We make small unmanned aircraft and sell them through dealers to police, rescue and border services.
Their teams need a reconnaissance drone that takes off and lands vertically in a small clearing, then flies on its wing: a fixed-wing drone with vertical take-off.

1. Volume: 250 a year.
2. Flight time: up to 90 minutes on one charge.
3. Payload: our two-axis day and thermal camera, 350 g. Its base is 58 mm across, with four M2.5 threads on a 40 mm circle. It stands up to 98 mm high, its yoke turns within a 73 mm circle, and it must see the ground and the horizon.
4. It also carries our computer (87 x 50 x 14 mm) and radio (52 x 44 x 11 mm), which give off 20 W together in flight.
5. Mass ready to fly: 4.5 kg at most. One person carries it with a spare battery.
6. Standing ready: within 1.4 m span, 650 mm height and 600 mm depth.
7. Packed: no piece larger than 650 x 600 x 400 mm. One person rigs it without tools in five minutes.
8. Full control up to 25 m/s airspeed.
9. It survives a 3 g vertical landing on its feet, on rough ground.
10. It flies in steady rain.
11. The battery changes by hand, and no live contact can be touched. One outside button cuts all drives.
12. Dealers replace wing ends, fins, propellers and servos with hand tools, without sending the aircraft back.
13. Build cost: €5,000 at most, without the camera. Tooling: €60,000 in all.
14. We are an assembly and electronics workshop that buys in most parts. We have no laminating room and nobody trained for it.

## Design

**What the flight asks for**

I budget 3.8 kg, so the weight is 37.3 N. The cases that size things are:

- Hover: 18.6 N a rotor, or 19.6 N if cables and paint bring it to 4.0 kg. I want at least 1.3 times the weight late in the charge.
- Cruise: 90 minutes at an estimated 185 W takes 277 Wh.
- Elevon at 25 m/s: 383 Pa x 0.035 m² x a force coefficient of 0.9 at full throw gives about 12 N a side.
- Landing at 3 g on two feet: 112 N, taken as 60 N a foot.
- Pull-up: my own case, also 3 g.

Below, z is height above the ground and y is the distance from the centre line.

**Getting from hover to wing**

| Layout | For | Against |
|---|---|---|
| Four lift rotors and a cruise propeller | Level camera in hover | Five motors. The 324 Wh battery chosen below has 24 Wh spare after two minutes of hover. That allows under 9 % more cruise power, and parked rotors and booms must fit in it |
| Tail-sitter, fixed rotors | Fewest parts | Pitch rests on elevons in the slipstream, about 1 N m, which fades in a fast descent |
| Tail-sitter, two tilting rotors | Two motors do both jobs | Two servos and two pivots more |

I take the third. Tilted 35°, each rotor pushes sideways with 18.6 x sin 35° = 11 N, about 69 mm above the centre of gravity. Both together add 1.5 N m of pitch control.

The propellers are 330 mm across on shafts 231 mm from the centre. Their tips pass about 10 mm from the fuselage strap. A 14-inch propeller would reach y = 53, inside the hull.

**Battery and balance**

Eighteen 21700 cells, six in series and three in parallel, hold 18 x 3.6 x 5 = 324 Wh and weigh 1.24 kg. Twelve hold 216 Wh, too little. Twenty-four would stay within the mass limit, but the longer pack would move the centre of gravity from z = 313 to about 298, behind the neutral point at 307.

The cells therefore sit as far forward as they go. The margin is still only 3 % of the mean chord, so the autopilot must fly the pitch at all times.

The pack forms the back of the fuselage and is held by two squeeze catches. Its rear end leans 8°, so it rocks out about its heel and levers itself off the plug. The live contacts lie deep in the pack's socket. The main switch closes only with the button in and a presence blade mated.

**A wing without laminate**

The span is 1,250 mm. Hollow wings in moulded halves, two panels a side, would need eight tools. At roughly €20,000 each, the budget buys three. Those go to the large open shells: belly, back and battery cover. They draw in one direction, with 1° of draft on the flanks, and holes across the pull are drilled in jigs.

Wings, elevons and fins are sintered nylon, mostly with 0.8 mm skins and 1 mm ribs. Each further 0.1 mm on the wings' 0.44 m² of skin would add about 44 g. Every closed cell needs an opening for the powder.

Carbon tubes carry the bending. At 3 g each half-wing lifts 56 N at y = 275, or 15.4 N m at the centre. The 14 x 12 mm spar (124 mm³) sees 124 MPa.

**Breaking down for the rucksack**

The wing parts at y = 256, just outboard of the nacelles. A carbon joiner slides 117 mm into the spar, a 4 mm pin stops the wing turning, and a leaf latch holds it. All servos and lights stay inboard, so no plug crosses the joint. A pin couples the two elevon lengths. A key keeps the wing 4 mm short of its latch if they are out of line.

The aircraft stands on two plug-in fins and two tip rods. Under 60 N, a fin spar sees 60 x 196 mm = 11.8 N m at its seat, which is 364 MPa on 32 mm³. This is the most highly stressed tube. If one foot lands first on rough ground and takes all 112 N, it sees some 680 MPa. The supplier's strength figure must cover that before release, or the tube must grow. A foam bumper under the tail shares harder landings.

**Tilt and elevon drives**

One sealed servo type does both jobs: 0.35 N m rated, 1.1 N m peak.

- Tilt, 1:1. The thrust line crosses the axis, so thrust asks nothing of the servo. The moving 0.22 kg, about 32 mm ahead of the axis, asks 0.07 N m in cruise. Two flanged ball bearings in a milled fork take the 32 N peak thrust. The fork's shoulders stop the cradle at 38°.
- Elevon, 17 mm arm on a 23 mm crank. 12 N at a third of the 83 mm mean aerodynamic chord is 0.33 N m, against 0.47 N m rated at mid-travel and more at full throw.

**Materials and processes at 250 a year**

| Pieces | Material | Process and what it asks |
|---|---|---|
| Belly and back shells, battery cover | PC-ABS (cover V0) | Moulding: draft, one pull |
| Wings, elevons, fins, nose, hood, tail cone, small housings | PA12 | Powder printing: ways out for powder |
| Tilt fork, motor cradle | Aluminium 6061-T6 | Milling: few set-ups |
| Spinner plate; pins and spacers | 6061-T6; stainless 303 | Turning |
| Deck, gimbal plate, elevon horn | Aluminium 5052-H32 | Laser: flat parts |
| Heat sink | Aluminium 6063-T6 | Sawn profile, milled |
| Hinge wires | Spring steel 301 | Wire bending |
| Busbars; insulators; pads | Copper; PET; foam | Laser |

**Heat, rain and wiring**

Computer and radio bolt to a finned sink let into the belly. It has about 0.045 m² of surface in the airstream. In still air, 20 W would warm it by some 60 K, so ground standby must run at reduced power.

The hull is vented and drained, not sealed. The boards are coated, and each inner-wing cell has a drain.

At most 73 A flows, 24 A a cell against the cells' 25 A. That holds only if parallel cells share equally, so their currents must be measured, and the controllers' 34 A limit lowered if one exceeds 25 A. Power and servo leads enter the wing through the root. The motor lead passes 2 mm from the tilt axis, so tilting hardly draws it.

Motors, propellers, controllers, servos, ball links, tubes, sensors and cells are bought.

**Assembly and service**

1. Fit the belly sensors, close the shells round the spar and glue on the root fairings.
2. Fit the heat sink with computer and radio, then glue on tail cone and nose.
3. Equip the inner wings, slide them onto the spar and bond them.
4. Lower in the deck with both boards, connect the harness and close the bay covers.
5. Fit camera, hood and strap.
6. Plug in outer wings and fins, test the stop circuit with a battery and take it out again. Then fit the propellers, and the battery last.

Dealers reach the servos under one screwed cover a side.

**Check against the brief**

| Need | Verdict |
|---|---|
| 1. Volume | Not shown: processes chosen for 250 a year, but printing capacity and assembly hours are still to be worked out |
| 2. 90 minutes | To be tested. Two minutes of hover at 690 W leave 7 % of the charge |
| 3. Camera | Met: 79 mm well, at rest 3 mm clear round the yoke and 2 mm round the base; tilts 20° up to 110° down. Its swing at 3 g is open until the dampers' stiffness is known |
| 4. Computer and radio | Fit met: 87 + 52 mm in a row, 50 mm wide, behind a 156 x 52 mm window; cooling in flight to be tested |
| 5. Mass | Met: 3.8 kg, at most about 4.0 with cables and paint. One person carries that plus a spare battery: 1.24 kg of cells and their case |
| 6. Standing size | Met: 1,250 x 561 x 504 mm |
| 7. Packing | Met: largest piece 558 x 512 x 330 mm, propellers turned fore and aft. Five minutes to be tested |
| 8. Control at 25 m/s | Elevon servo torque met; flight to be tested with the small stability margin |
| 9. Landing | To be tested by drops; the fin spars are the weak spot, and their strength on one foot comes first |
| 10. Rain | To be tested |
| 11. Battery and button | Met: touch-proof socket, and a 100 A main switch behind the button |
| 12. Dealer repair | Met: wings and fins plug in; propellers and servos are screwed |
| 13. Cost | Not costed: quotes are needed before release. The moulds alone would take all €60,000, so one must come cheaper to pay for the drill jigs. Three simple moulds, printed wings, flat laser parts and one servo type serve it |
| 14. No laminating | Met: carbon comes as bought tube and propellers |

Late in the charge the rotors should still give 27 N each, 1.4 times the weight. That too is an estimate to be tested.

design.py (build123d, millimetres) builds the pieces and their assembly, and ends with product, the parts list, where each made piece names the folder of its shop programs. Its other words: bodies: what moves as one, the first standing still; joins: how the copies of a body hold; joints: a tree, each at 0 in the pose drawn; loops: pins that close a linkage; cables: drawn only; order: each copy with the way it comes from, and how far; show: about six seconds of the product at work; yearly: how many are made in a year; spec: the ratings, loads, sizes and flows of such a product; drives: what moves each axis; tools: tool points with their payload; balances: it walks, flies, swims or balances. Part 1 of 4:

FILE: design.py
"""A tail-sitting reconnaissance drone with two tilting rotors, two elevons and a camera gimbal.
It stands on its tail: z points to the nose, +x to the belly, +y along the left wing."""
import math
from bisect import bisect
from functools import cache

from build123d import *


# ---------------------------------------------------------------- Outer form
WALL, THIN_WALL = 1.2, 1
SKIN = 0.8
SEAM = 0.3  # gap round covers
DRAFT = 1  # from x = 0, where the fuselage's halves and the hood part
# z, half width, back, belly, fullness of the back and of the belly (0.5 an ellipse, 1 nearly square)
HULL = [(5, 11, -70, 10, 0.7, 0.7), (50, 26, -71, 11, 0.7, 0.8), (100, 42, -73, 15, 0.75, 0.9), (147, 50, -77, 25, 0.82, 0.96),
        (200, 54, -80, 30, 0.84, 1), (280, 56, -80, 35.5, 0.84, 1), (370, 56, -79, 42, 0.84, 1), (425, 55, -71, 44, 0.74, 1),
        (460, 53, -63, 43, 0.68, 0.95), (495, 48, -49, 38, 0.62, 0.85), (524, 39, -32, 31, 0.56, 0.75), (546, 25, -19, 21, 0.53, 0.62),
        (557, 13, -11, 11, 0.51, 0.53), (561, 3, -3, 3, 0.5, 0.5)]
TAIL_END, TAIL_Z, NOSE_Z = 11, 104, 433  # end of the tail cone; seams of tail cone and nose
# y, leading edge, trailing edge of the aerofoil, thickness
WING = [(42, 387, 128, 25.5), (68, 384, 130, 25), (256, 362, 137, 22.5), (330, 351, 140, 20.5), (392, 340, 143, 18.5), (450, 327, 146, 16.5), (550, 303, 151, 13.5)]
WING_TIP = [WING[-1], (580, 275, 149, 11), (600, 252, 145, 9), (612, 233, 142, 7.5), (620, 213, 140, 6), (625, 185, 139, 3.5)]
TRAILING = 1.2  # thickness of trailing edges
ROOT_Y, SPLIT_Y, RIB_Y, TIP_Y = 68, 256, 273, 563  # wing root, plug-in joint, end of its black rib, end of the elevon
FILLET_R = 15  # blend of wing and fuselage
HINGE_Z, HINGE_SWEEP = 250, 6  # the elevon's axis on the centre line, and its sweep
NOSE_R = [(81, 10.2), (569, 3.9)]  # along the hinge: radius of the elevon's nose
ELEVON = [(64, 113), (256, 95), (272, 90), (398, 40), (575, 38)]  # along the hinge: chord behind it
COVE_EDGE = [(ROOT_Y, 249.6), (TIP_Y, 194.2)]  # y, z of the wing's edge ahead of the elevon
SKIN_SEAM, SKIN_SEAM_Y, GROOVE = 16.5, (74, 250), 0.6  # seam in the inner wing's belly side: ahead of that edge, and its ends; width of such grooves
NACELLE_X, NACELLE_Y, NACELLE_D, TILT_Z = -8, 231, 42, 382
# z, half width, back, belly, fullness of both
STUB = [(256, 4, -7, 3, 0.5, 0.5), (280, 13, -18, 7, 0.5, 0.5), (310, 19, -27.5, 12.5, 0.51, 0.51), (338, 21, -29, 13, 0.51, 0.51), (367, 21, -29, 13, 0.51, 0.51)]
POD_X, POD_Y, POD_D, POD_Z = 5, 51, 24, (125, 170)  # height sensor pods at the wing roots
FIN_X, FIN_SEAT, FIN_ROOT = -30, 39, 61  # middle between the fins; from there to their seats and to the end of the black roots
# from the middle: leading edge, trailing edge, thickness
FIN = [(FIN_SEAT, 98, TAIL_END, 12), (FIN_ROOT, 97, 10, 12), (113, 92, 8, 11), (170, 76, 6, 9.5), (229, 57, 4, 8)]
FIN_TIP = [FIN[-1], (243, 43, 4, 7), (250, 30, 4, 6), (252, 18, 4, 4)]
ROD_Y, ROD_D, ROD_LENGTH = 611, 5, 170
GIMBAL_X, GIMBAL_Z, GIMBAL_D, WELL_D, WELL_LIP_R, GIMBAL_PAN = 55, 484, 62, 79, 2.5, 14
PROP_D, PROP_PITCH, PROP_ANGLES = 330, 200, (65, -40)


def between(rows, at):
    """The row of a table at any place, in straight lines."""
    k = min(max(bisect([r[0] for r in rows], at) - 1, 0), len(rows) - 2)
    share = (at - rows[k][0]) / (rows[k + 1][0] - rows[k][0])
    return tuple(a + (b - a) * share for a, b in zip(rows[k], rows[k + 1]))


def faired(rows, count):
    """Rows at even steps on curves that pass through the given ones without overshoot."""
    steps = [math.hypot(b[0] - a[0], max(abs(v - u) for u, v in zip(a[1:4], b[1:4]))) for a, b in zip(rows, rows[1:])]
    rates = [[(v - u) / h for u, v in zip(a, b)] for a, b, h in zip(rows, rows[1:], steps)]
    slopes = [rates[0], *([2 * p * q / (p + q) if p * q > 0 else 0 for p, q in zip(a, b)] for a, b in zip(rates, rates[1:])), rates[-1]]
    out = []
    for i in range(count):
        s, k = i * sum(steps) / (count - 1), 0
        while k < len(steps) - 1 and s > steps[k]:
            s, k = s - steps[k], k + 1
        t, h = s / steps[k], steps[k]
        out.append(tuple((1 + 2 * t) * (1 - t) ** 2 * a + t * (1 - t) ** 2 * h * p + t * t * (3 - 2 * t) * b + t * t * (t - 1) * h * q
                         for a, b, p, q in zip(rows[k], rows[k + 1], slopes[k], slopes[k + 1])))
    return out


def taper(depth, angle=DRAFT):
    return abs(depth) * math.tan(math.radians(angle))


def oval(z, half, back, belly, full_back, full_belly, y=0):
    """A level section of four fair quarters: of the fuselage, or off the centre line of a nacelle's stub."""
    middle = max(NACELLE_X + 2, back + 0.42 * (belly - back)) if y else 0
    quarters = []
    for x, full, side, way in ((belly, full_belly, -1, 1), (belly, full_belly, 1, -1), (back, full_back, 1, 1), (back, full_back, -1, -1)):
        flank, corner, crown = Vector(middle, y + side * half, z), Vector(x, y + side * (half - taper(x - middle)), z), Vector(x, y, z)
        poles = [flank + (corner - flank) * full * f for f in (0, 0.6, 1)] + [crown + (corner - crown) * full * f for f in (1, 0.6, 0)]
        quarters.append(Edge.make_bezier(*poles[::way]))
    return Wire(quarters)


def lofted(rows, count, inset=0, y=0):
    """A body along z through rows; with an inset, the room inside it."""
    rows = faired(rows, count)
    near = [(rows[max(k - 1, 0)], rows[min(k + 1, count - 1)]) for k in range(count)]
    wall = lambda a, b, i: inset * math.hypot(1, (b[i] - a[i]) / (b[0] - a[0]))
    rows = [(r[0], r[1] - wall(a, b, 1), r[2] + wall(a, b, 2), r[3] - wall(a, b, 3), *r[4:]) for r, (a, b) in zip(rows, near)]
    return Solid.make_loft([oval(*r, y=y) for r in rows if min(r[1], (r[3] - r[2]) / 2) > 2.5])


@cache
def hull(inset=0):
    return lofted(HULL, 44, inset)


@cache
def stub(inset=0):
    """The grey stub of the nacelle on the left wing."""
    return lofted(STUB, 12, inset, NACELLE_Y)


def half_thickness(z, lead, trail, thick):
    """A symmetric four-digit aerofoil with a blunt trailing edge."""
    c = min(max((lead - z) / (lead - trail), 0), 1)
    return 5 * thick * (0.2969 * c ** 0.5 - 0.126 * c - 0.3516 * c ** 2 + 0.2843 * c ** 3 - 0.1036 * c ** 4) + c * TRAILING / 2


def profile(lead, trail, thick, inset=0, end=None):
    """Points (x, z) round an aerofoil; with an inset, round its room, which ends at z = end."""
    start, end = lead - 2.2 * inset, trail if end is None else end
    places = [start - (start - end) * (1 - math.cos(k * math.pi / 22)) for k in range(1, 12)]
    wall = lambda z: inset * math.hypot(1, half_thickness(z - 0.5, lead, trail, thick) - half_thickness(z + 0.5, lead, trail, thick))
    side = [(max(half_thickness(z, lead, trail, thick) - wall(z), 0.3), z) for z in places]
    return [*side[::-1], (0, start), *((-x, z) for x, z in side)]


def spline_loop(points):
    return Wire([Edge.make_spline(points, parameters=list(range(len(points)))), Edge.make_line(points[-1], points[0])])


def aerofoil(y, *sizes):
    return spline_loop([Vector(x, y, z) for x, z in profile(*sizes)])


def hinge_z(y):
    return HINGE_Z - y * math.tan(math.radians(HINGE_SWEEP))


@cache
def wing(inset=0):
    """The left wing from inside the root to where the tip rakes back; its room ends ahead of the elevon's cove."""
    rows = faired([between(WING, ROOT_Y - 6), *WING[2:]], 14)
    return Solid.make_loft([aerofoil(*r, inset, hinge_z(r[0]) + between(NOSE_R, r[0])[1] + 1.8 if inset else None) for r in rows])


@cache
def wing_tip(inset=0):
    rows = faired(WING_TIP[:3] if inset else WING_TIP, 5 if inset else 12)
    return Solid.make_loft([aerofoil(*r, inset, r[2] + 20 if inset else None) for r in rows])


@cache
def root_fairing(inset=0):
    """The blend between fuselage and left wing: the root's aerofoil swells along an arc of 72 degrees into the fuselage's side."""
    _, lead, trail, thick = between(WING, ROOT_Y)
    outline, sections = profile(lead, trail, thick, inset, POD_Z[1] - 8 if inset else None), []
    for angle in (*range(0, 73, 12), None):
        turn, points = math.radians(72 if angle is None else angle), []
        for k, (x, z) in enumerate(outline):
            before, after = outline[max(k - 1, 0)], outline[min(k + 1, len(outline) - 1)]
            normal = Vector(after[1] - before[1], 0, before[0] - after[0]).normalized()
            swell = FILLET_R * (1 - math.cos(turn)) * (1 - 0.8 * ((lead - z) / (lead - trail)) ** 4)
            y = ROOT_Y - 1.25 * inset - (ROOT_Y + 1.5 - between(HULL, z)[1]) * math.sin(turn) / math.sin(math.radians(72))
            points.append(Vector(x, WING[0][0] if angle is None else y, z) + normal * swell)
        sections.append(spline_loop(points))
    skins = [Shell.make_loft(sections[:-1]), Shell.make_loft(sections[-2:], ruled=True)]
    return Solid(Shell([*(face for skin in skins for face in skin.faces()), Face(sections[0]), Face(sections[-1])])).fix()


# The elevon's own frame: x runs aft from the hinge, y toward the wing's upper side, z outward along the hinge.
ALONG_HINGE = Vector(0, math.cos(math.radians(HINGE_SWEEP)), -math.sin(math.radians(HINGE_SWEEP)))
HINGE = Plane((0, 0, HINGE_Z), x_dir=(0, ALONG_HINGE.Z, -ALONG_HINGE.Y), z_dir=ALONG_HINGE)


def elevon(start, end, inset=0):
    """The left elevon between two places along the hinge: a round nose and a wedge."""
    sections = []
    for s in (start, *(s for s, _ in ELEVON if start < s < end), end):
        r, chord = between(NOSE_R, s)[1], between(ELEVON, s)[1]
        tail = chord * (1 - (inset + 0.5 - TRAILING / 2) / (r - TRAILING / 2)) if inset else chord
        r, edge = r - inset, 0.5 if inset else TRAILING / 2
        corners = [Vector(0, r, s), Vector(tail, edge, s), Vector(tail, -edge, s), Vector(0, -r, s)]
        sections.append(HINGE * Wire([*(Edge.make_line(a, b) for a, b in zip(corners, corners[1:])), Edge.make_three_point_arc(corners[-1], (-r, 0, s), corners[0])]))
    return Solid.make_loft(sections, ruled=True)


FIN_FRAME = Rot(0, 0, -90)  # a fin's own frame has its span along x


@cache
def fin(inset=0):
    """A fin as far as its tip; its room reaches into the tip."""
    sections = lambda rows: [aerofoil(*r, inset, r[2] + 0.1 * (r[1] - r[2]) if inset else None) for r in rows]
    blade = Solid.make_loft(sections(faired(FIN, 10)))
    return FIN_FRAME * (blade + Solid.make_loft(sections(FIN_TIP[:2]), ruled=True) if inset else blade)


@cache
def fin_tip():
    return FIN_FRAME * Solid.make_loft([aerofoil(*r) for r in faired(FIN_TIP, 7)])


# ---------------------------------------------------------------- Plain features
def block(x, y, z):
    """A box between two bounds on each axis."""
    return Solid.make_box(x[1] - x[0], y[1] - y[0], z[1] - z[0], Plane((x[0], y[0], z[0])))


def rod(start, way, d, length):
    return Solid.make_cylinder(d / 2, length, Plane(start, z_dir=way))


def slab(outline, x0, x1):
    """An outline of (y, z) corners, from x0 to x1."""
    return Solid.extrude(Face(Wire.make_polygon([(x0, y, z) for y, z in outline])), (x1 - x0, 0, 0))


def right(shape):
    """The mirror image, for the right side."""
    return shape.mirror(Plane.XZ)


def site(at, way, x_dir=None):
    """A place whose z points the given way."""
    return Plane(at, x_dir=x_dir, z_dir=way).location


def across(place):
    """The same place on the right side, for a piece that is symmetric about its own XZ plane."""
    plane, flip = Plane(place), lambda v: (v.X, -v.Y, v.Z)
    return site(flip(plane.origin), flip(plane.z_dir), flip(plane.x_dir))


def both(places):
    return [*places, *map(across, places)]


def pegs(places, d, z0, z1):
    """A boss or a hole at each place, from z0 to z1 along its axis."""
    return [place * rod((0, 0, z0), (0, 0, 1), d, z1 - z0) for place in places]


def funnels(places, d, deep):
    """The lead-in of a hole of diameter d that begins at each place and runs along its z."""
    return cones(places, d, deep, -0.5, FUNNEL_ANGLE)


def cones(places, d, z0, z1, angle=DRAFT):
    """A boss or a hole with draft: d across at z0, and widening toward z1."""
    return [place * Solid.make_cone(d / 2, d / 2 + taper(z1 - z0, angle), abs(z1 - z0), Plane((0, 0, z0), z_dir=(0, 0, z1 - z0))) for place in places]


def drafted(x0, x1, y, z, angle=DRAFT):
    """A box with these bounds at x0, which narrows toward x1; with a negative angle it widens."""
    ends = [(x, taper(x - x0, angle)) for x in (x0, x1)]
    return Solid.make_loft([Wire.make_polygon([(x, y[0] + s, z[0] + s), (x, y[1] - s, z[0] + s), (x, y[1] - s, z[1] - s), (x, y[0] + s, z[1] - s)]) for x, s in ends], ruled=True)


def sides(*shapes):
    return [*shapes, *map(right, shapes)]


def symmetric(half):
    """The corners of an outline from those of its +y half."""
    return [*half, *((-a, b) for a, b in reversed(half))]


def join(*shapes):
    add(list(shapes), clean=False)


def cut(*shapes):
    add(list(shapes), mode=Mode.SUBTRACT, clean=False)


def keep(shape):
    add(shape, mode=Mode.INTERSECT, clean=False)


ANY = (-700, 700)
UP, DOWN, BELLY_WAY, BACK_WAY, LEFT, RIGHT = (0, 0, 1), (0, 0, -1), (1, 0, 0), (-1, 0, 0), (0, 1, 0), (0, -1, 0)

# ---------------------------------------------------------------- Wing joints
SPAR_Z, SPAR_D, SPAR_BORE, SPAR_Y = 272, 14, 12, 253
JOINER_D, JOINER_BORE, JOINER_Y = 11.9, 10, (136, 436)  # 117 of it slides into the spar
FUNNEL, FUNNEL_ANGLE, TUBE_LEAD_IN = 3, 27, 0.5  # depth and angle of the lead-ins of plug-in holes; chamfer of the tubes
BOND = 0.3  # glue line of round seats, on the diameter
PLAY, SLACK = 0.3, 0.5  # where a sintered face slides on a true one, and on another that is sintered
RIB, RIB_FRAME, RIB_POST = 1.0, 1.5, 17  # thickness of ribs; what their windows leave under the skin and at a spar
INNER_RIBS_Y, OUTER_RIBS_Y = (115, 178), (330, 385, 432, 490, WING[-1][0] - RIB)
WING_DRAIN_X, WING_DRAIN_INSET = 5.5, 6  # each cell of the inner wing drains into the cove near its low end, past the elevon's holes and slots
WING_PIN, WING_PIN_SIZE = site((0, SPLIT_Y, 338), RIGHT), (4, 28)  # half of it stands out
PIN_NOSE = (1, 4)  # tip and length of the cone on wing pin and drive pin
ROOT_PEG = site((0, ROOT_Y, 366), RIGHT)  # clocks the wing to its fairing, and that to the shells
ROOT_SLOT_Z, ROOT_SLOT = 320, (48, 15)  # cable way into the wing
BARB = 1.5  # depth of all snap barbs
LATCH_X, LEAF_Y, LEAF_Z, LEAF_THICK = 8.5, 271, (288, 326), 1.6  # underside of the wing latch; root, edges and thickness of its leaf
LATCH = [(240, 262), (272, 260), (293, 265), (293, 281), (275, 286), (275, LEAF_Z[1]), (240, LEAF_Z[1])]
LATCH_BARB_Y, LATCH_BARB_Z = (241, 246), (296, 318)
NAIL_NOTCH, NAIL_NOTCH_D = site((LATCH_X - SLACK, 242, sum(LEAF_Z) / 2), BELLY_WAY), 12
COVER_X, COVER_Y, COVER_TONGUE_Z = 4, (74, 222), (286, 330)
LEDGE, LEDGE_DEPTH, COVER_RIM_DEPTH = 3, (0.9, 2), (2.2, 3.4)  # seat of the cover: width, and both faces below the skin; the same of its tongue
COVER = [(COVER_Y[0], 279), (COVER_Y[1], 279), (COVER_Y[1], 345), (200, 356), (COVER_Y[0], 370)]
COVER_SCREWS = [site(at, BELLY_WAY) for at in ((8, 99, 357), (10, 89, 291))]
WIRE_BEND, WIRE_LEG = 3, 12  # a hinge wire is pulled by its leg
BUSH_WALL, BUSH_LENGTH, BUSH_PLAY = 0.75, 3, 0.04  # sleeve bearings in lugs and knuckles, glued while the wire aligns them
KNUCKLE = (9, 4.5)  # its reach before and behind a lug, as the wire goes in
LUG, COVE_GAP, ELEVON_GAP = 4, 0.7, 0.8  # width of the hinge lugs; gap round the elevon's nose and between its lengths
ELEVON_Y, ELEVON_SPLIT, ELEVON_RIB = (69.2, 561.5), 256, 272  # its ends; its joint and the end of its black rib, along the hinge
# Hinges: diameter of the wire; along the hinge its leg, its tip and the wing's lugs; the way it goes in
INNER_HINGE, OUTER_HINGE = (2, 249, 79, (85, 178, 237), -1), (1.5, 252, 561, (285, 400, 554), 1)
DRIVE_PIN, DRIVE_PIN_SIZE = site((0, 249, 178), RIGHT), (3, 24)  # half of it stands out
# A key on the elevon rib enters the inner elevon only when both are in line; otherwise it holds the wing 4 short of its latch
KEY_CHORD, KEY_HALF, KEY_PROUD = (-2.5, 20), 2.5, 5

# ---------------------------------------------------------------- Servos and linkages
SERVO_X, SERVO_THICK, SERVO_HIGH, SERVO_LUGS = (-24, 6), 10, 30, ((-27.5, -25), (9.5, -25))
ARM_TOP, ARM_THICK, BALL_WIDE = 5.5, 3, 5
LINK, ROD_GAP, SOCKET_END, PUSHROD_D, PUSHROD_THREAD = 60, 7, 14, 2, 11  # between the balls; from a ball's centre to the ends of rod and socket
TILT_CRANK, ELEVON_ARM, ELEVON_CRANK, LINK_S, HORN_THICK = 12, 17, 23, 152, 3
SERVO_TORQUE, SERVO_SPEED = (0.35, 1.1), 400  # rated and peak
HORN_FOOT = (6, 30, 2.5)  # behind the hinge: from, to, and height above the chord
TILT_SERVO_X = -3.5
TILT_SERVO_Z = TILT_Z - math.sqrt(LINK ** 2 - (TILT_SERVO_X - NACELLE_X) ** 2)
SERVO_BACK = ARM_TOP + BALL_WIDE / 2  # from the link's plane to the servo's face
TILT_SERVO = site((TILT_SERVO_X, NACELLE_Y - SERVO_BACK, TILT_SERVO_Z), LEFT, UP)
ELEVON_SERVO_UP = 3  # above the chord, so that the link clears the skin at full throw
ELEVON_SERVO = HINGE.location * Pos(-math.sqrt(LINK ** 2 - (ELEVON_CRANK - ELEVON_ARM - ELEVON_SERVO_UP) ** 2), ELEVON_SERVO_UP, LINK_S)
SERVOS = both([TILT_SERVO, ELEVON_SERVO])
ARMS = [site(s.position, Plane(s).z_dir, BACK_WAY) for s in SERVOS]
ESC, ESC_SIZE, ESC_LEDGE = Pos(-9, 101, 333), (7, 42, 22), 2  # its heat spreader shuts a window in the upper skin, in the slipstream
ESC_LUG_Z, ESC_LUG = 14.5, 1.5  # its two lugs: from its middle, and their thickness

# ---------------------------------------------------------------- Nacelle, about the tilt axis
NACELLES = [Pos(NACELLE_X, side * NACELLE_Y, TILT_Z) for side in (1, -1)]
TILT_RANGE, TILT_STOP, ELEVON_RANGE = 35, 38, 30
FORK_U, FORK_V, CHEEK, FORK_FOOT, FORK_BASE, FORK_TOP_R = 13, 16.5, 4, -28, 5, 16
FORK_SLOT, FORK_SLOT_END, FORK_SCREW_V = 8.4, 1.5, 8.5  # way for pushrod and motor leads
BEARING_D, BEARING_SEAT, BEARING_WIDE, BEARING_RING, FLANGE = 9, 9.02, 4, 5.6, (10.3, 1)  # flanged bearing F684
# Each pin clamps its inner ring and a spacer to the cradle. The outer rings find their places, with their flanges this far off the cheeks, before the compound sets
END_PLAY, SPACER_BORE = 0.1, 4.1
PIN_D, PIN_SHANK, PIN_RUN_OUT, PIN_LENGTH, PIN_HEAD = 3.99, 8.5, 1, 14, (5.5, 2.5)  # M4
PIN_PILOT, PILOT_LEAD_IN = (4, 4), 4.6  # reamed mouth ahead of the cradle's thread: it takes the shank, and so the bending
PLATE_D, PLATE_W, BAR_U, BAR_V, BAR_W, CRANK_V, CRANK_END = 38.8, (8.5, 12.5), 4.5, 12, -4.5, (-5.9, -2.5), 15.5  # motor cradle
SEAT_LEAD_IN = 0.3
CRADLE_R, SHAFT_RELIEF = 2, (8, 1.5)
# Open slots: centre of the round end, and width. Two in the disc pass the motor's air; one in the bar brings its lead to the tilt axis
AIR_SLOTS, LEAD_SLOT = [(9, 0, 9), (-10, 1.2, 6.4)], (1.7, 0, 6.4)
PIVOT_V = FORK_V + END_PLAY + FLANGE[1]
SPACER = PIVOT_V - BEARING_WIDE - BAR_V
COWL_TOP, COWL_SKIRT, COWL_EAR, SLIP = 16.3, -10, 10, 0.35  # SLIP: play of a sintered cap on its seat
MOTOR_H, MOTOR_BASE_D, MOTOR_FOOT, STATOR_D, STACK, MOTOR_PCD = 30, 36, 4, 35, 15, 25  # 3515 outrunner, four M3 on its circle
PILOT_D, PROP_SCREW_PITCH, HUB_D, HUB_H = 6, 12, 20, 7
SPINNER_PLATE_D, SPINNER_PLATE_H, SPINNER_FLANGE, SPINNER_H = 38.8, 5, 0.8, 40
SPINNER_SCREW_Z, SPINNER_SLOT = 3, (19, 12.5)
# radius, chord, thickness, greatest blade angle
BLADE = [(7, 13, 6.5, 0), (20, 16, 4.5, 20), (45, 25, 3.4, 40), (75, 26, 2.8, 40), (110, 22, 2.2, 40), (140, 16, 1.7, 40), (157, 11, 1.3, 40), (PROP_D / 2, 4, 0.9, 40)]
MOTORS = [n * Pos(0, 0, PLATE_W[1]) for n in NACELLES]
ROTORS = [m * Rot(0, 0, angle) for m, angle in zip(MOTORS, PROP_ANGLES)]
MOTOR_HOLES = [(MOTOR_PCD / 2 * math.cos(math.radians(a)), MOTOR_PCD / 2 * math.sin(math.radians(a))) for a in (45, 135, 225, 315)]
COWL_SCREW_ANGLES = (28, 152, 208, 332)
COWL_SCREWS = [Rot(0, 0, a) * site((NACELLE_D / 2 - 0.3, 0, sum(PLATE_W) / 2), BELLY_WAY) for a in COWL_SCREW_ANGLES]
SPINNER_SCREWS = [site((0, side * (NACELLE_D / 2 - 0.3), SPINNER_SCREW_Z), (0, side, 0)) for side in (1, -1)]
FORK_SCREWS = [Pos(0, side * FORK_SCREW_V, FORK_FOOT + FORK_BASE) for side in (1, -1)]
PIVOTS = [n * site((0, side * PIVOT_V, 0), (0, side, 0)) for n in NACELLES for side in (1, -1)]

# ---------------------------------------------------------------- Belly: x across, y toward the nose, z outward
BELLY_SLOPE, FLOW_SLOPE = 4, 8
BELLY_DRAFT, FLOW_DRAFT = BELLY_SLOPE + 2, FLOW_SLOPE + 2
BELLY = Pos(35.2, 0, 276) * Rot(0, BELLY_SLOPE, 0) * site((0, 0, 0), BELLY_WAY, LEFT)
FLOW = Pos(24.6, 0, 147) * Rot(0, FLOW_SLOPE, 0) * site((0, 0, 0), BELLY_WAY, LEFT)
SINK_HALF, SINK_T, SINK_BASE, SINK_STEP, SINK_H = 33, (-78, 92), 1.2, 54, (9, 10.5)
SINK_DEPTH, RAMP_END, RAMP_HALF = 11, -100, 28
GASKET, GASKET_FREE = 1, 1.5  # the inserts stand proud and stop the squeeze at a third
FIN_COUNT, FIN_PITCH, FIN_THICK = 13, 4.2, 1
SINK = BELLY * Pos(0, 0, -SINK_DEPTH)
SINK_SCREWS = [(side * 29.8, t) for side in (1, -1) for t in (-72, 7, 86)]
COMPUTER_SCREWS = [(side * 2 * FIN_PITCH, t) for side in (1, -1) for t in (0, 70)]
RADIO_SCREW, SINK_SPOT_D = (0, -49), 5.5
WINDOW_HALF, WINDOW_T = 26, (-74, 82)  # under the heat sink
COMPUTER_T, COMPUTER_SIZE, RADIO_T, RADIO_SIZE = 35, (50, 87, 14), -45, (44, 52, 11)
LIGHT, LIGHT_DEPTH = (6, 12.5), 3.5  # half axes of the oval position lights
LIGHTS = [BELLY * Pos(0, -97, 0), *both([site((12.4, NACELLE_Y, 338), BELLY_WAY, LEFT)])]
FLOW_WINDOW, FLOW_SEAT, FLOW_SCREW_Y = (31, 18), -4, 23
VENT, VENT_R, VENT_SLOTS = site((28, -8, 401), BELLY_WAY, LEFT), (8.5, 13.5), 6
CAMERA, LENS_D = site((28, 28, 408), BELLY_WAY, LEFT), 19
FAN, FAN_PITCH, FAN_DEEP, CAMERA_PITCH = 25, 20, 10, 15
BRACKET_X, BRACKET_Z = (26, 28), (373, 429)
BRACKET_SCREWS = both([site((37, 46, z), BELLY_WAY) for z in (375, 425)])
ANTENNAS = [Pos(21.2, 42, BRACKET_Z[1]), site((BRACKET_X[1], -40, 412), BELLY_WAY)]  # one is upright in hover, the other in cruise
ANTENNA_D, ANTENNA_H = 8, 55
LIDARS, LIDAR_D, LIDAR_H, LIDAR_FLANGE = both([Pos(POD_X, POD_Y + 4.3, POD_Z[0])]), 12, 14, (15, 1.5)
SIDE_WAYS = [(ROOT_SLOT_Z, 28, 10), (146, 6, 8)]  # cable ways through the seam: z and half axes
# Ribs that reach across the seam and hold the other shell's wall in line: of the belly shell, of the back shell; width and reach
SEAM_RIBS_Z, SEAM_RIB = {1: (165, 240, 385), -1: (115, 200, 356, 415)}, (3, 4)

# ---------------------------------------------------------------- Battery and avionics
BAY_X, BAY_END, RIM_GAP = -27.5, 404, 0.4  # two foam pads hold the battery this far off the rim, against its catches
RIM_X = BAY_X + RIM_GAP
BAY_CORNER_R, BAY_CORNER_Y = 6, 50  # the battery's round corner at each flank of the collar
HEEL_ANGLE = 8  # its rear end leans forward, so that it rocks out about its heel and levers the plug free
BACK_WALL, BRIDGE_Z, BRIDGE_X, BRIDGE_THICK = 1.5, 284, -5, 4  # the back shell and the tie across its bay
SPRUE, SPRUE_SPOT = site((0, 0, BRIDGE_Z), BELLY_WAY), (3.3, 0.1)  # the drill's mark where the sprue stood on the tie
BASE_X, BASE_RIB_X = (BAY_X - RIB, BAY_X), -33  # floor of the battery, and the top of its ribs and lip
CATCH_Z, CATCH_WIDE, CATCH_POST_Y, CATCH_LEG_Y = 302, 16, (44.6, 48.1), (49.9, 51.6)  # squeeze catches: a stiff post and a springy leg
CATCH_X, CATCH_PAD_X, LEDGES = (-49, -20, -15), (-38, -32), 4  # bend, barb and tip; end of the finger pad and of its stalk; ribs that it hooks under
GUIDES_Z, GUIDE = (215, 370), (5, 2, 14)  # lugs that centre the battery in its bay
PADS_Z, PAD_SIZE = (249.5, 358), (16, 7, 6)
# 21700 cells, as far forward as they go: they bring the centre of gravity 3 % of the mean chord ahead of the neutral point (z = 307, power off)
CELL_D, CELL_LENGTH, CELL_PITCH, CELL_ROW, CELL_X, CELL_Z, CELLS_IN_PARALLEL, CELLS_IN_SERIES = 21.5, 70, 22, 19.9, -40.4, 390, 3, 6
CELLS = [(CELL_X - k % 2 * CELL_ROW, CELL_Z - k * CELL_PITCH / 2) for k in range(CELLS_IN_PARALLEL * CELLS_IN_SERIES)]
HOLDER_Y, HOLDER_THICK, HOLDER_BORE, HOLDER_FOOT, HOLDER_SLOT, BUSBAR_THICK, BUSBAR_R = 22, 6, 21.8, 10, 6, 0.2, 5
FILM_THICK, FILM_EDGE, TAP_HOLE, LEAD_HOLE = 0.25, 7, 5, 9  # insulators over the busbars: their reach beyond the cells' centres, and holes for the soldered leads
GUARD, GUARD_SIZE = site((BASE_X[0], 0, 174), BACK_WAY, LEFT), (54, 30, 9)
BUTTON, BUTTON_THREAD, BUTTON_DEPTH, BUTTON_TABS = site((-73.5, 0, 126), BACK_WAY, LEFT), 12, 18, 5
PLUG_Z, PLUG_SIZE, PLUG_DEPTH, PLUG_SCREW_Y, BLADE_Y = 126, (28, 12), 13.5, 18, 7
BATTERY_DRAIN_Z = 111
DECK_X, DECK = (-23.2, -22), [(38, 116), (42, 135), (43, 200), (46, 240), (46, 340), (42, 352), (34, 362)]
DECK_SCREWS = both([site((DECK_X[0], y, z), BACK_WAY) for y, z in ((36, 128), (42, 250), (42, 332))])
STAND, PILOT_STAND, POWER_STAND, STUD, BOARD = 8, 12, 15, 4, 1.6  # height of the gimbal's dampers, of the gel mounts and of the standoffs; the studs; boards
# Both boards face the battery bay, where a finger reaches every socket through the deck's windows; their x runs to the right
POWER_BOARD, POWER_SIZE = site((DECK_X[1] + POWER_STAND + BOARD, 0, 208), BACK_WAY, RIGHT), (64, 92)
AUTOPILOT, AUTOPILOT_SIZE = site((DECK_X[1] + PILOT_STAND + BOARD, 0, 322), BACK_WAY, RIGHT), (62, 72)
BOARD_EDGE = 4  # from the boards' edges to their holes
# Sockets and wire pads on the two boards, across and toward the nose from their centres
POWER_PORTS = {"battery plus": (7, -39), "battery minus": (-7, -39), "left motor": (-24, -3), "right motor": (24, -3), "autopilot": (0, 42.5), "computer": (17, 31),
               "left height": (-27, -29), "right height": (27, -29), "flow": (19, -41), "light": (-19, -41)}
PILOT_PORTS = {"motor": (-27, 21), "light": (-27, 10.5), "elevon": (-27, -2.5), "tilt": (-27, -15.5), "power": (0, -32.5), "computer": (-15, -24), "gnss": (-11, 32.5), "pitot": (11, 32.5)}
BATTERY_PAD_HOLE, MOTOR_PAD_HOLE, MOTOR_PAD_GAP = 4.4, 2.5, 6  # for 10 and 14 AWG


def board_holes(size):
    return [(a * (size[0] / 2 - BOARD_EDGE), b * (size[1] / 2 - BOARD_EDGE)) for a in (1, -1) for b in (1, -1)]


STANDOFFS = [site((DECK_X[1], a, POWER_BOARD.position.Z + b), BELLY_WAY, LEFT) for a, b in board_holes(POWER_SIZE)]
# 1 N/mm each along their axis and a quarter of it across: the 28 g board swings at 60 and 30 Hz, under the rotors' 118 Hz
GEL_MOUNTS = [site((DECK_X[1], a, AUTOPILOT.position.Z + b), BELLY_WAY, LEFT) for a, b in board_holes(AUTOPILOT_SIZE)]

# ---------------------------------------------------------------- Nose and tail
WELL_X, GIMBAL_BASE_X, GIMBAL_BASE_D, GIMBAL_PCD, GIMBAL_PLATE, DAMPER_PITCH = 10, -5, 58, 40, 1.5, 54  # floor of the well and the mount behind it
GIMBAL = site((GIMBAL_BASE_X, 0, GIMBAL_Z), BELLY_WAY, LEFT)
GIMBAL_REACH, GIMBAL_FACE, GIMBAL_FLAT = GIMBAL_X - GIMBAL_BASE_X, 24, 24
GIMBAL_MOTOR = (24, 18, 8, 5)  # its torque motors: stator, air gap, bore, height
GIMBAL_HOLES = [(GIMBAL_PCD / 2, 0), (0, GIMBAL_PCD / 2), (-GIMBAL_PCD / 2, 0), (0, -GIMBAL_PCD / 2)]
DAMPER_HOLES = [(a * DAMPER_PITCH / 2, b * DAMPER_PITCH / 2) for a in (1, -1) for b in (1, -1)]
GIMBAL_DAMPERS = [GIMBAL * Pos(a, b, STAND) * Rot(180, 0, 0) for a, b in DAMPER_HOLES]
HOOD_SCREWS = both([site((-2, y, z), BACK_WAY) for y, z in ((43, 446), (20, 533))])
STRAP_Z, STRAP_END_Z, STRAP_X, STRAP_THICK = (419, 438), (421, 435), (-10, 12), 1
STRAP_PAD, STRAP_LIP = 14, (3, 0.8)  # square pad of each screw; width and height of the lip on each end
STRAP_SCREWS = both([site((-42.6, 53.4, 427), (-0.26, 0.97, 0))])
GNSS, GNSS_SIZE, GNSS_SCREW_Y = site((-36, 0, 463), BELLY_WAY, LEFT), 32, 21
PITOT, PITOT_D, PITOT_LENGTH, PITOT_CASE = Pos(4.2, 0, 560), 3, 6.5, (9, 12, 14)  # flush, where the flow meets the nose in cruise
PITOT_SCREW = site((PITOT.position.X + PITOT_CASE[0] / 2 + 2, 0, 550), BELLY_WAY)
# One on each flank, where the pressure is the still air's within 3 % of the ram from 0 to 12 degrees of attack
STATIC_PORTS, PORT_D, PORT_LENGTH, NIPPLE, HOSE_D = both([site((10, 35.6, 529.5), (0.14, 0.86, 0.48))]), 4, 3, (2, 3), 2.5
NOSE_PEGS, TAIL_PEGS = both([site((15, 42, NOSE_Z), DOWN)]), both([Pos(-14, 30, TAIL_Z)])
TAIL_DOUBLER = (8, 20)  # half width and height of the thicker wall where the tail cone's glued joint ends
HULL_DRAIN_X, HULL_DRAIN_D = -6, 10  # the hull drains through a notch in the back shell and this hole in the tail cone's top
PEG_D, PEG_H, PEG_HOLE = 5, 3, 5.3
FINS = [Pos(FIN_X, 0, 0), Pos(FIN_X, 0, 0) * Rot(0, 0, 180)]
FIN_SPAR_Z, FIN_SPAR_D, FIN_SPAR_BORE, FIN_SPAR_X = 68, 7.9, 6, (2, 132)
FIN_SOCKET_D, FIN_SOCKET_BORE, FIN_COLLAR = 10, 8, 8  # the tube that takes the landing load from fin to fin
FIN_PEG, FIN_PEG_H, DRAIN_D = site((FIN_SEAT, 0, 36), BACK_WAY), 6, 4
TONGUE_Z, TONGUE_THICK, TONGUE_CATCH, TONGUE_LENGTH, TONGUE_RAMP = (78, 88), 2.4, 22, 28, 50  # its ramp lets go at a pull of 15 N
FOOT_X, FOOT_SIZE, FOOT_THICK = 235, (28, 6), 2
# The fins give 3 at 20 N a foot; then a foam bumper shares the landing, and stops 0.5 m/s before the cone touches
BUMPER, BUMPER_SIZE, BUMPER_THICK, BUMPER_FLOOR = Pos(-27, 0, 3), (56, 18), 10, 1.5

# ---------------------------------------------------------------- Screws: size, places of the heads, depth of the inserts below them, pieces that hold these
# Every thread, the pivot pins' too, gets a thread locker that plastics bear; the heat sink's screws get sealant under their heads.
INSERT_LENGTH = {2: 4, 2.5: 4, 3: 6}
CLEAR = {2: 2.4, 2.5: 2.9, 3: 3.4}  # ISO 273, medium
HEAD_ROOM, INSERT_HOLE = 5.4, 3.5  # counterbore of an M2.5 button head; seat of its insert


def lug_screws(servo):
    """The two screws of a servo, whose heads face the belly."""
    return [site((servo * Pos(x, 0, z)).position + Vector(1, 0, 0), BELLY_WAY) for x, z in SERVO_LUGS]


def link(at_servo, at_crank, axis):
    """The places of a pushrod's two ball links: z along their bolts, x along the rod."""
    return [site(at_servo, axis, at_crank - at_servo), site(at_crank, axis, at_servo - at_crank)]


TILT_LINK = link((ARMS[0] * Pos(TILT_CRANK, 0, SERVO_BACK)).position, (NACELLES[0] * Pos(-TILT_CRANK, 0, 0)).position, LEFT)
ELEVON_LINK = link((ARMS[1] * Pos(ELEVON_ARM, 0, 0)).position, HINGE.from_local_coords((0, ELEVON_CRANK, LINK_S)), ALONG_HINGE)
ELEVON_LINK[0] *= Rot(180, 0, 0)  # its screw faces inboard, where no nacelle stands in the driver's way
BALLS = both([*TILT_LINK, *ELEVON_LINK])
BALLS[5] *= Rot(180, 0, 0)  # both cradles face the same way
WINGS = ["Left inner wing-1", "Right inner wing-1"]
FIXINGS = {
    "fork": ("ISO4762 M3x10", [n * s for n in NACELLES for s in FORK_SCREWS], FORK_BASE, WINGS),
    "motor": ("ISO4762 M3x8", [n * site((u, v, PLATE_W[0]), DOWN) for n in NACELLES for u, v in MOTOR_HOLES]),
    "cowl": ("ISO7045 M2x5", [n * s for n in NACELLES for s in COWL_SCREWS]),
    "propeller": ("ISO4762 M3x16", [r * Pos(side * PROP_SCREW_PITCH / 2, 0, MOTOR_H + SPINNER_PLATE_H + HUB_H) for r in ROTORS for side in (1, -1)]),
    "spinner": ("ISO7045 M2x5", [r * Pos(0, 0, MOTOR_H) * s for r in ROTORS for s in SPINNER_SCREWS]),
    "servo": ("ISO4762 M2x6", [s for servo in SERVOS for s in lug_screws(servo)], 2, WINGS),
    "controller": ("ISO4762 M2x6", both([ESC * site((ESC_SIZE[0], 0, side * ESC_LUG_Z), BELLY_WAY) for side in (1, -1)]), ESC_LUG, WINGS),
    "ball": ("ISO4762 M2x8", [b * Pos(0, 0, BALL_WIDE / 2) for b in BALLS]),
    "cover front": ("ISO7380 M2.5x8", both(COVER_SCREWS[:1]), COVER_SCREWS[0].position.X - COVER_X, WINGS),
    "cover rear": ("ISO7380 M2.5x10", both(COVER_SCREWS[1:]), COVER_SCREWS[1].position.X - COVER_X, WINGS),
    "sink": ("ISO7380 M2.5x5", [SINK * Pos(y, t, SINK_BASE) for y, t in SINK_SCREWS], SINK_BASE, ["Belly shell-1"]),
    "computer": ("ISO7380 M2.5x5", [SINK * Pos(y, t, SINK_BASE) for y, t in (*COMPUTER_SCREWS, RADIO_SCREW)]),
    "flow": ("ISO7380 M2.5x6", [FLOW * Pos(side * FLOW_SCREW_Y, 0, FLOW_SEAT + 2) for side in (1, -1)]),
    "bracket": ("ISO7380 M2.5x6", BRACKET_SCREWS, 2, ["Sensor bracket-1"]),
    "fan": ("ISO4762 M2x14", [VENT * Pos(side * FAN_PITCH / 2, side * FAN_PITCH / 2, FAN_DEEP) for side in (1, -1)], FAN_DEEP, ["Sensor bracket-1"]),
    "camera": ("ISO4762 M2x6", [CAMERA * site((side * CAMERA_PITCH / 2, side * CAMERA_PITCH / 2, BRACKET_X[0] - BRACKET_X[1]), DOWN) for side in (1, -1)]),
    "deck": ("ISO7380 M2.5x5", DECK_SCREWS, DECK_X[1] - DECK_X[0], ["Back shell-1"]),
    "plug": ("ISO7380 M2.5x6", both([site((DECK_X[0] - 2, PLUG_SCREW_Y, PLUG_Z), BACK_WAY)])),
    "standoffs": ("ISO7380 M2.5x5", [p * site((0, 0, DECK_X[0] - DECK_X[1]), DOWN) for p in STANDOFFS]),
    "boards": ("ISO7380 M2.5x5", [p * Pos(0, 0, high + BOARD) for places, high in ((STANDOFFS, POWER_STAND), (GEL_MOUNTS, PILOT_STAND)) for p in places]),
    "gimbal plate": ("ISO7380 M2.5x5", [p * Pos(0, 0, STAND + GIMBAL_PLATE) for p in GIMBAL_DAMPERS]),
    "gimbal": ("ISO7380 M2.5x6", [GIMBAL * site((a, b, -GIMBAL_PLATE), DOWN) for a, b in GIMBAL_HOLES]),
    "gnss": ("ISO7380 M2.5x6", [GNSS * Pos(side * GNSS_SCREW_Y, 0, BOARD) for side in (1, -1)], BOARD, ["Hood-1"]),
    "hood": ("ISO7380 M2.5x6", HOOD_SCREWS, 2, ["Nose-1"]),
    "pitot": ("ISO4762 M2x6", [PITOT_SCREW]),
    "strap": ("ISO7380 M2.5x8", STRAP_SCREWS, 3.6, ["Back shell-1"]),
    "socket": ("ISO7380 M2.5x6", both([site((BASE_X[0] - 7, PLUG_SCREW_Y, PLUG_Z), BACK_WAY)]), 2, ["Battery base-1"]),
}


def thread_of(fixing):
    return float(FIXINGS[fixing][0].split("M")[-1].split("x")[0])


def heads(fixing):
    return FIXINGS[fixing][1]


def seats(fixing):
    """Where the inserts of a fixing stand."""
    return [place * Pos(0, 0, -FIXINGS[fixing][2]) for place in heads(fixing)]


def insert_holes(places, d=2.5):
    """Holes for heat-set inserts: 1 over the thread, and 1.5 deeper than the insert."""
    return pegs(places, d + 1, -INSERT_LENGTH[d] - 1.5, 0.5)


def drilled(place, d, depth):
    """A blind hole that ends in the drill's point."""
    return [*pegs([place], d, -depth, 0), place * Solid.make_cone(0, d / 2, 0.3 * d, Plane((0, 0, -depth - 0.3 * d)))]


def pin_slot(place, d, depth, lead_in=FUNNEL):
    """The hole for a pin that stops a plug-in piece turning: close across the chord, 1 longer along it, and with a funnel."""
    with BuildPart() as slot:
        with BuildSketch(Plane(place.position, x_dir=UP, z_dir=Plane(place).z_dir).offset(lead_in)) as section:
            SlotOverall(d + PLAY + 1, d + PLAY)
        extrude(amount=depth - lead_in)
        extrude(section.sketch, amount=-lead_in - 1, taper=-FUNNEL_ANGLE)
    return slot.part


def screw_holes(places, d=2.5, depth=8):
    """Clearance holes with room for the heads."""
    return [*pegs(places, CLEAR[d], -depth, 0.5), *pegs(places, HEAD_ROOM, 0, 60)]


def left_only(places):
    return [place for place in places if place.position.Y > 0]


# ---------------------------------------------------------------- Fuselage
def oval_boss(place, grow, z0, z1, angle=0):
    """The outline of a position light, from z0 to z1; it widens toward z1 by the angle."""
    with BuildPart() as boss:
        for z in (z0, z1):
            with BuildSketch(Plane(place).offset(z)):
                Ellipse(*(half + grow + taper(z - z0, angle) for half in LIGHT))
        loft(ruled=True)
    return boss.part


def sink_recess(grow):
    """The trough in the belly, which runs out in a ramp toward the tail."""
    floor, half, end = -SINK_DEPTH - GASKET - grow, SINK_HALF + 1.7 + grow, SINK_T[1] + 0.7 + grow
    with BuildPart() as recess:
        with BuildSketch(Plane.XY.offset(floor)):
            Polygon(*symmetric([(RAMP_HALF + grow - 2, RAMP_END - 8), (half, SINK_T[0] + 4), (half, SINK_T[1] + 8)]), align=None)
        extrude(amount=20, taper=-2.5)
        with BuildSketch(Plane.YZ):
            Polygon((end + taper(20, BELLY_DRAFT), floor + 20), (RAMP_END - 2 * grow, floor + 20), (RAMP_END - 2 * grow, -grow), (SINK_T[0] - 1 - grow / 4, floor), (end, floor), align=None)
        extrude(amount=50, both=True, mode=Mode.INTERSECT)
    return BELLY * recess.part


def flow_recess(grow):
    with BuildPart() as recess:
        with BuildSketch(Plane(FLOW).offset(FLOW_SEAT)):
            RectangleRounded(FLOW_WINDOW[0] + 2 * grow, FLOW_WINDOW[1] + 2 * grow, 1 + grow)
        extrude(amount=8, taper=-FLOW_DRAFT)
    return recess.part


def root_slot(y0, y1):
    with BuildPart() as slot:
        with BuildSketch(Plane((0, y0, ROOT_SLOT_Z), x_dir=UP, z_dir=LEFT)):
            RectangleRounded(*ROOT_SLOT, 4)
        extrude(amount=y1 - y0)
    return slot.part


def span(way, inset=0):
    """The length of the fuselage between its drafted ends, toward the belly (1) or the back (-1)."""
    return drafted(0, 99 * way, (-90, 90), (TAIL_Z + inset, NOSE_Z - inset))


def seam_ways():
    """Notches that the two halves close into holes for the spar, the fairings' pegs and the cables."""
    with BuildPart() as ways:
        with BuildSketch(Plane.XZ):
            with Locations((0, SPAR_Z)):
                Circle((SPAR_D + BOND) / 2)
            with Locations((0, ROOT_PEG.position.Z)):
                Circle(PEG_HOLE / 2)
            for z, along, deep in SIDE_WAYS:
                with Locations((0, z)):
                    Ellipse(deep, along)
        extrude(amount=70, both=True)
    return [way & side for way in ways.part.solids() for side in sides(block(ANY, (44.5, 70), ANY))]


def flank(z, inset=0, x=0.5):
    """Half the fuselage's width at a place."""
    return max(p.Y for p, _ in hull(inset).find_intersection_points(Axis((x, 0, z), LEFT)))


def seam_ribs(way):
    """The ribs of the belly shell (1) or the back shell (-1), as far as the seam."""
    return sides(*(drafted(0, 45 * way, (flank(z, BACK_WALL) - SEAM_RIB[0], 70), (z - 0.4, z + 0.4), -DRAFT / 2) for z in SEAM_RIBS_Z[way]))


def seam_tongues(way):
    """The tapered ends of those ribs, which stand inside the other shell."""
    tongues = []
    for z in SEAM_RIBS_Z[way]:
        inner, outer = flank(z, BACK_WALL) - SEAM_RIB[0], flank(z, BACK_WALL if way > 0 else WALL) - BOND / 2
        ends = [(0, inner, outer, 0.4), (-way * SEAM_RIB[1], inner + 0.1, outer - 0.8, 0.35)]
        tongues.append(Solid.make_loft([Wire.make_polygon([(x, a, z - t), (x, b, z - t), (x, b, z + t), (x, a, z + t)]) for x, a, b, t in ends], ruled=True))
    return sides(*tongues)


def bay_corners(play=0):
    """The two gussets between the bay's rim and its collar; with play, what they take off the battery."""
    x, z, r = RIM_X - BAY_CORNER_R, BAY_END - BAY_CORNER_R, BAY_CORNER_R + 0.2
    return sides(drafted(RIM_X + 1, x, (BAY_CORNER_Y - play, 70), (z, BAY_END + 1)) - rod((x, 0, z), LEFT, 2 * (r - play), 80))


@cache
def belly_shell_form():
    """The belly shell's solid body, and the room that is cored out of it."""
    light, sink_bosses = LIGHTS[0], [site((p * Pos(0, 0, -GASKET - 2)).position, BELLY_WAY) for p in seats("sink")]
    with BuildPart() as body:
        join(hull())
        keep(span(1))
        cut(sink_recess(0) - oval_boss(light, WALL + 0.5, 1, -13, BELLY_DRAFT), flow_recess(0))
        cut(oval_boss(light, BOND / 2, -LIGHT_DEPTH, 3, BELLY_DRAFT), CAMERA * Solid.make_cone(LENS_D / 2, LENS_D / 2 + 6, 3, Plane((0, 0, 14.2))))
        cut(*cones(heads("flow"), HEAD_ROOM, 0, 6, FLOW_DRAFT), *cones(BRACKET_SCREWS, HEAD_ROOM, 0, 12), *cones(sink_bosses, 2.4, -2, 3))
    with BuildPart() as vent:
        with BuildSketch(Plane(VENT).offset(FAN_DEEP)):
            Circle(VENT_R[1])
            Circle(VENT_R[0], mode=Mode.SUBTRACT)
            with PolarLocations(sum(VENT_R) / 2, VENT_SLOTS):
                Rectangle(8, 4, mode=Mode.SUBTRACT)
        extrude(amount=12)
    with BuildPart() as room:  # walls, ribs and bosses
        join(hull(WALL))
        keep(span(1, WALL))
        cut(sink_recess(WALL), oval_boss(light, WALL, -LIGHT_DEPTH - WALL, 3, BELLY_DRAFT))
        join(oval_boss(light, 0.7, -LIGHT_DEPTH - WALL - 0.2, -15, BELLY_DRAFT))
        cut(*cones(sink_bosses, 6.6, -4.6, 2), flow_recess(WALL), *cones(heads("flow"), HEAD_ROOM + 2 * WALL, -2, 4, FLOW_DRAFT), *cones(BRACKET_SCREWS, HEAD_ROOM + 2 * WALL, -2, 10))
        cut(*seam_ribs(1))
        join(SINK * block((-WINDOW_HALF, WINDOW_HALF), WINDOW_T, (-5, 1)), vent.part, *pegs([CAMERA], LENS_D + 1, 8, 20), *pegs([light], 4, -8, -2))
        join(*cones(heads("flow"), CLEAR[2.5], 0.2, -2.5, FLOW_DRAFT), *pegs(BRACKET_SCREWS, CLEAR[2.5], -3, 1), *seam_ways())
    return body.part, room.part

@cache
def make_belly_shell():
    body, room = belly_shell_form()
    with BuildPart() as shell:
        join(body)
        cut(room)
        join(*seam_tongues(1))
        cut(*(tool for place in seats("sink") for tool in drilled(place, INSERT_HOLE, INSERT_LENGTH[2.5] + 1.5)), *pegs(NOSE_PEGS, PEG_HOLE, -1, PEG_H + 1))
    return shell.part


@cache
def back_shell_form():
    """The back shell's solid body, and its room: the rim of the battery bay, and a collar ahead of it."""
    ledges = [CATCH_Z + (k - (LEDGES - 1) / 2) * CATCH_WIDE / LEDGES for k in range(LEDGES)]
    with BuildPart() as body:
        join(hull())
        keep(span(-1))
        cut(drafted(RIM_X, -99, (-90, 90), (0, BAY_END), -DRAFT) - bay_corners(), *cones(seats("deck"), 12.6, 0, 7, 3))
        cut(drafted(BRIDGE_X, BAY_X - 1, (-48, 48), (BRIDGE_Z - 6, BRIDGE_Z + 6), -3))
    with BuildPart() as room:  # walls, ribs and bosses
        join(hull(BACK_WALL))
        keep(span(-1, BACK_WALL))
        cut(drafted(1, BAY_X - 1, (-70, 70), (BRIDGE_Z - BRIDGE_THICK / 2, BRIDGE_Z + BRIDGE_THICK / 2), -DRAFT / 2))
        cut(drafted(RIM_X + BACK_WALL, -99, (-90, 90), (BAY_END - 3, BAY_END + BACK_WALL), -DRAFT), *cones(seats("deck"), 6.6, -5.5, 1))
        for place in left_only(DECK_SCREWS):  # webs from the deck's bosses to the wall
            _, y, z = place.position
            cut(*sides(drafted(DECK_X[1] + 5, BAY_X - 1, (y + 2.5, 70), (z - 0.5, z + 0.5), -DRAFT)))
        cut(*sides(*(drafted(CATCH_X[1], BAY_X - 1, (CATCH_LEG_Y[1] + PLAY, 70), (z - RIB / 2, z + RIB / 2), -DRAFT) for z in ledges)))  # for the battery's catches
        cut(*sides(drafted(-38.5, -80, (47.8, 70), (STRAP_END_Z[0] + 2, NOSE_Z + 5), -DRAFT)))  # pads for the strap's inserts
        cut(*seam_ribs(-1))
        join(drafted(0, -50, (-32, 32), (NOSE_Z - 8, NOSE_Z + 8), 3), drafted(0, 2 * HULL_DRAIN_X, (-20, 20), (TAIL_Z - 6, TAIL_Z + 6), 3))
        join(*pegs(seats("deck"), INSERT_HOLE, -7, 1), *seam_ways())
    return body.part, room.part


@cache
def make_back_shell():
    body, room = back_shell_form()
    with BuildPart() as shell:
        join(body)
        cut(room)
        join(*seam_tongues(-1))
        cut(*pegs(seats("strap"), INSERT_HOLE, -8, 3), *pegs(TAIL_PEGS, PEG_HOLE, -1, PEG_H + 1), *drilled(SPRUE, *SPRUE_SPOT))
    return shell.part


def sensor_pod(inset=0):
    """The height sensor's pod on the left; with an inset, its room."""
    r, low, high = POD_D / 2 - inset, POD_Z[0] + inset, POD_Z[1] - 3 * inset
    with BuildPart() as pod:
        with BuildSketch(Plane.XZ):
            with BuildLine():
                Polyline((0, high), (0, low), (r, low))
                Bezier((r, low), (r, high - 16), (r, high - 2), (0, high))
            make_face()
        revolve(axis=Axis.Z)
    return Pos(POD_X, POD_Y, 0) * Rot(0, 0, -90) * pod.part


@cache
def make_left_root_fairing():
    """The wing's root rib with its blend and the height sensor's pod; it straps the two shells together."""
    with BuildPart() as fairing:
        join(root_fairing())
        cut(root_fairing(THIN_WALL) - rod((0, 0, SPAR_Z), LEFT, SPAR_D + 3, 80) - pegs([ROOT_PEG], PEG_D + 3, -1, 30))
        join(sensor_pod())
        cut(sensor_pod(WALL) & block(ANY, ANY, (POD_Z[0] + LIDAR_H + RIB, POD_Z[1] - 10)))  # hollow ahead of the sensor
        cut(hull())
        cut(*pegs(LIDARS[:1], LIDAR_D + BOND, -3, LIDAR_H), LIDARS[0] * block((-4, 2), (-16, 1), (LIDAR_H - 1, LIDAR_H + 11)))
        cut(rod((0, 0, SPAR_Z), LEFT, SPAR_D + BOND, 80), root_slot(ROOT_Y - 8, ROOT_Y + 1), *pegs([ROOT_PEG], PEG_HOLE, -1, PEG_H + 1))
        join(*spigots([ROOT_PEG * Pos(0, 0, ROOT_Y - flank(ROOT_PEG.position.Z))]))
    return fairing.part


def spigots(places, high=PEG_H):
    """Locating pegs with a lead-in."""
    return [*pegs(places, PEG_D, -1, high - 0.6), *(p * Solid.make_cone(PEG_D / 2, PEG_D / 2 - 0.6, 0.6, Plane((0, 0, high - 0.6))) for p in places)]


def welled_hull(inset=0):
    """The fuselage with the gimbal's well and its round lip; with an inset, the room inside."""
    with BuildPart() as body:
        join(hull(inset))
        cut(rod((WELL_X - inset, 0, GIMBAL_Z), BELLY_WAY, WELL_D + 2 * inset, 60))
        fillet([edge for edge in body.faces().filter_by(GeomType.CYLINDER).edges() if edge.geom_type == GeomType.BSPLINE], WELL_LIP_R - inset)
    return body.part


@cache
def make_nose():
    well = site((WELL_X, 0, GIMBAL_Z), BELLY_WAY)
    with BuildPart() as room:  # walls, ribs and bosses
        join(welled_hull(THIN_WALL))
        keep(block(ANY, ANY, (NOSE_Z + RIB, 600)))
        cut(*pegs(GIMBAL_DAMPERS, 9, -7, 0), *pegs([PITOT], 6.6, -PITOT_LENGTH, 3), *pegs([PITOT_SCREW], 6.6, -2, 12), *pegs(STATIC_PORTS, PORT_D + 2.4, -PORT_LENGTH, 1))
        for place in left_only(HOOD_SCREWS):
            _, y, z = place.position
            cut(*sides(block((-1, 6.5), (y - 3.5, 70), (z - 3.5, z + 3.5))))
    with BuildPart() as nose:
        join(welled_hull())
        keep(block((0, 99), ANY, (NOSE_Z - 2, 600)) - span(1))
        cut(room.part)
        cut(*pegs([well], GIMBAL_BASE_D + 4, -3, 1), *pegs([PITOT], PITOT_D + BOND, -PITOT_LENGTH - 1, 5), *pegs([PITOT_SCREW], CLEAR[2], -3, 1), *pegs([PITOT_SCREW], 4.2, 0, 15))
        cut(*pegs(STATIC_PORTS, PORT_D + BOND, 1 - PORT_LENGTH, 2), *pegs(STATIC_PORTS, HOSE_D + BOND, -PORT_LENGTH - 1, 0))
        cut(*insert_holes(GIMBAL_DAMPERS), *insert_holes(seats("hood")), block((-1, 28), (-30, 30), (NOSE_Z - 3, NOSE_Z + 3)))
        join(*spigots(NOSE_PEGS))
    return nose.part


@cache
def make_hood():
    with BuildPart() as room:  # walls, ribs and bosses
        join(hull(THIN_WALL))
        cut(*pegs(HOOD_SCREWS, HEAD_ROOM + 2.4, -4, 70), *pegs(seats("gnss"), 7, -30, 0))
    with BuildPart() as hood:
        join(hull())
        keep(block((-99, 0), ANY, (NOSE_Z + SEAM, 600)))
        cut(room.part)
        cut(*screw_holes(HOOD_SCREWS), *insert_holes(seats("gnss")))
    return hood.part


@cache
def make_hood_strap():
    with BuildPart() as strap:
        join(hull(-STRAP_THICK))
        keep(block((-99, STRAP_X[0]), ANY, STRAP_Z) + block((-99, STRAP_X[1]), ANY, STRAP_END_Z))
        join(*(hull(-STRAP_THICK - STRAP_LIP[1]) & block((STRAP_X[1] - STRAP_LIP[0], STRAP_X[1]), ANY, STRAP_END_Z)).solids())
        with BuildSketch(*(Plane(place.position, x_dir=UP, z_dir=Plane(place).z_dir) for place in STRAP_SCREWS)):
            RectangleRounded(STRAP_PAD, STRAP_PAD, 2)
        extrude(amount=-6)
        cut(hull())
        cut(slab(symmetric([(between(HULL, z)[1] + SEAM, z) for z in STRAP_Z]), -3, 20), *screw_holes(STRAP_SCREWS))
    return strap.part


@cache
def make_sensor_bracket():
    with BuildPart() as bracket:
        with BuildSketch(Plane.YZ.offset(BRACKET_X[0])):
            with Locations((0, sum(BRACKET_Z) / 2)):
                RectangleRounded(2 * BRACKET_SCREWS[0].position.Y, BRACKET_Z[1] - BRACKET_Z[0], 2)
            with Locations((-28.5, sum(BRACKET_Z) / 2)):
                RectangleRounded(10, 40, 4, mode=Mode.SUBTRACT)
            with Locations((26, 386)):
                RectangleRounded(28, 14, 4, mode=Mode.SUBTRACT)
        extrude(amount=BRACKET_X[1] - BRACKET_X[0])
        join(*pegs(seats("bracket"), 7, BRACKET_X[0] - seats("bracket")[0].position.X, 0), *pegs(seats("fan"), 6, -6.5, 0), *pegs(ANTENNAS, ANTENNA_D + 2.6, -8, 0))
        cut(*pegs([VENT], FAN - 3, -8, 1), *pegs([CAMERA], 8, -3, 1), *pegs(heads("camera"), CLEAR[2], -3, 1))
        cut(*insert_holes(seats("bracket")), *insert_holes(seats("fan"), 2), *pegs(ANTENNAS, ANTENNA_D + BOND, -9, 1))
    return bracket.part


@cache
def make_heat_sink():
    with BuildPart() as sink:
        with BuildSketch():
            with Locations((0, sum(SINK_T) / 2)):
                Rectangle(2 * SINK_HALF, SINK_T[1] - SINK_T[0])
        extrude(amount=SINK_BASE)
        for (t0, t1), high in zip((SINK_T, (SINK_STEP, SINK_T[1])), SINK_H):
            with BuildSketch():
                with Locations((0, (t0 + t1) / 2)), GridLocations(FIN_PITCH, 0, FIN_COUNT, 1):
                    Rectangle(FIN_THICK, t1 - t0)
            extrude(amount=high)
        with BuildSketch(Plane.XY.offset(SINK_BASE)):
            with Locations(*COMPUTER_SCREWS, RADIO_SCREW):
                Circle(SINK_SPOT_D / 2)
        extrude(amount=SINK_H[1], mode=Mode.SUBTRACT)
        with Locations(*SINK_SCREWS, *COMPUTER_SCREWS, RADIO_SCREW):
            Hole(CLEAR[2.5] / 2)
    return sink.part
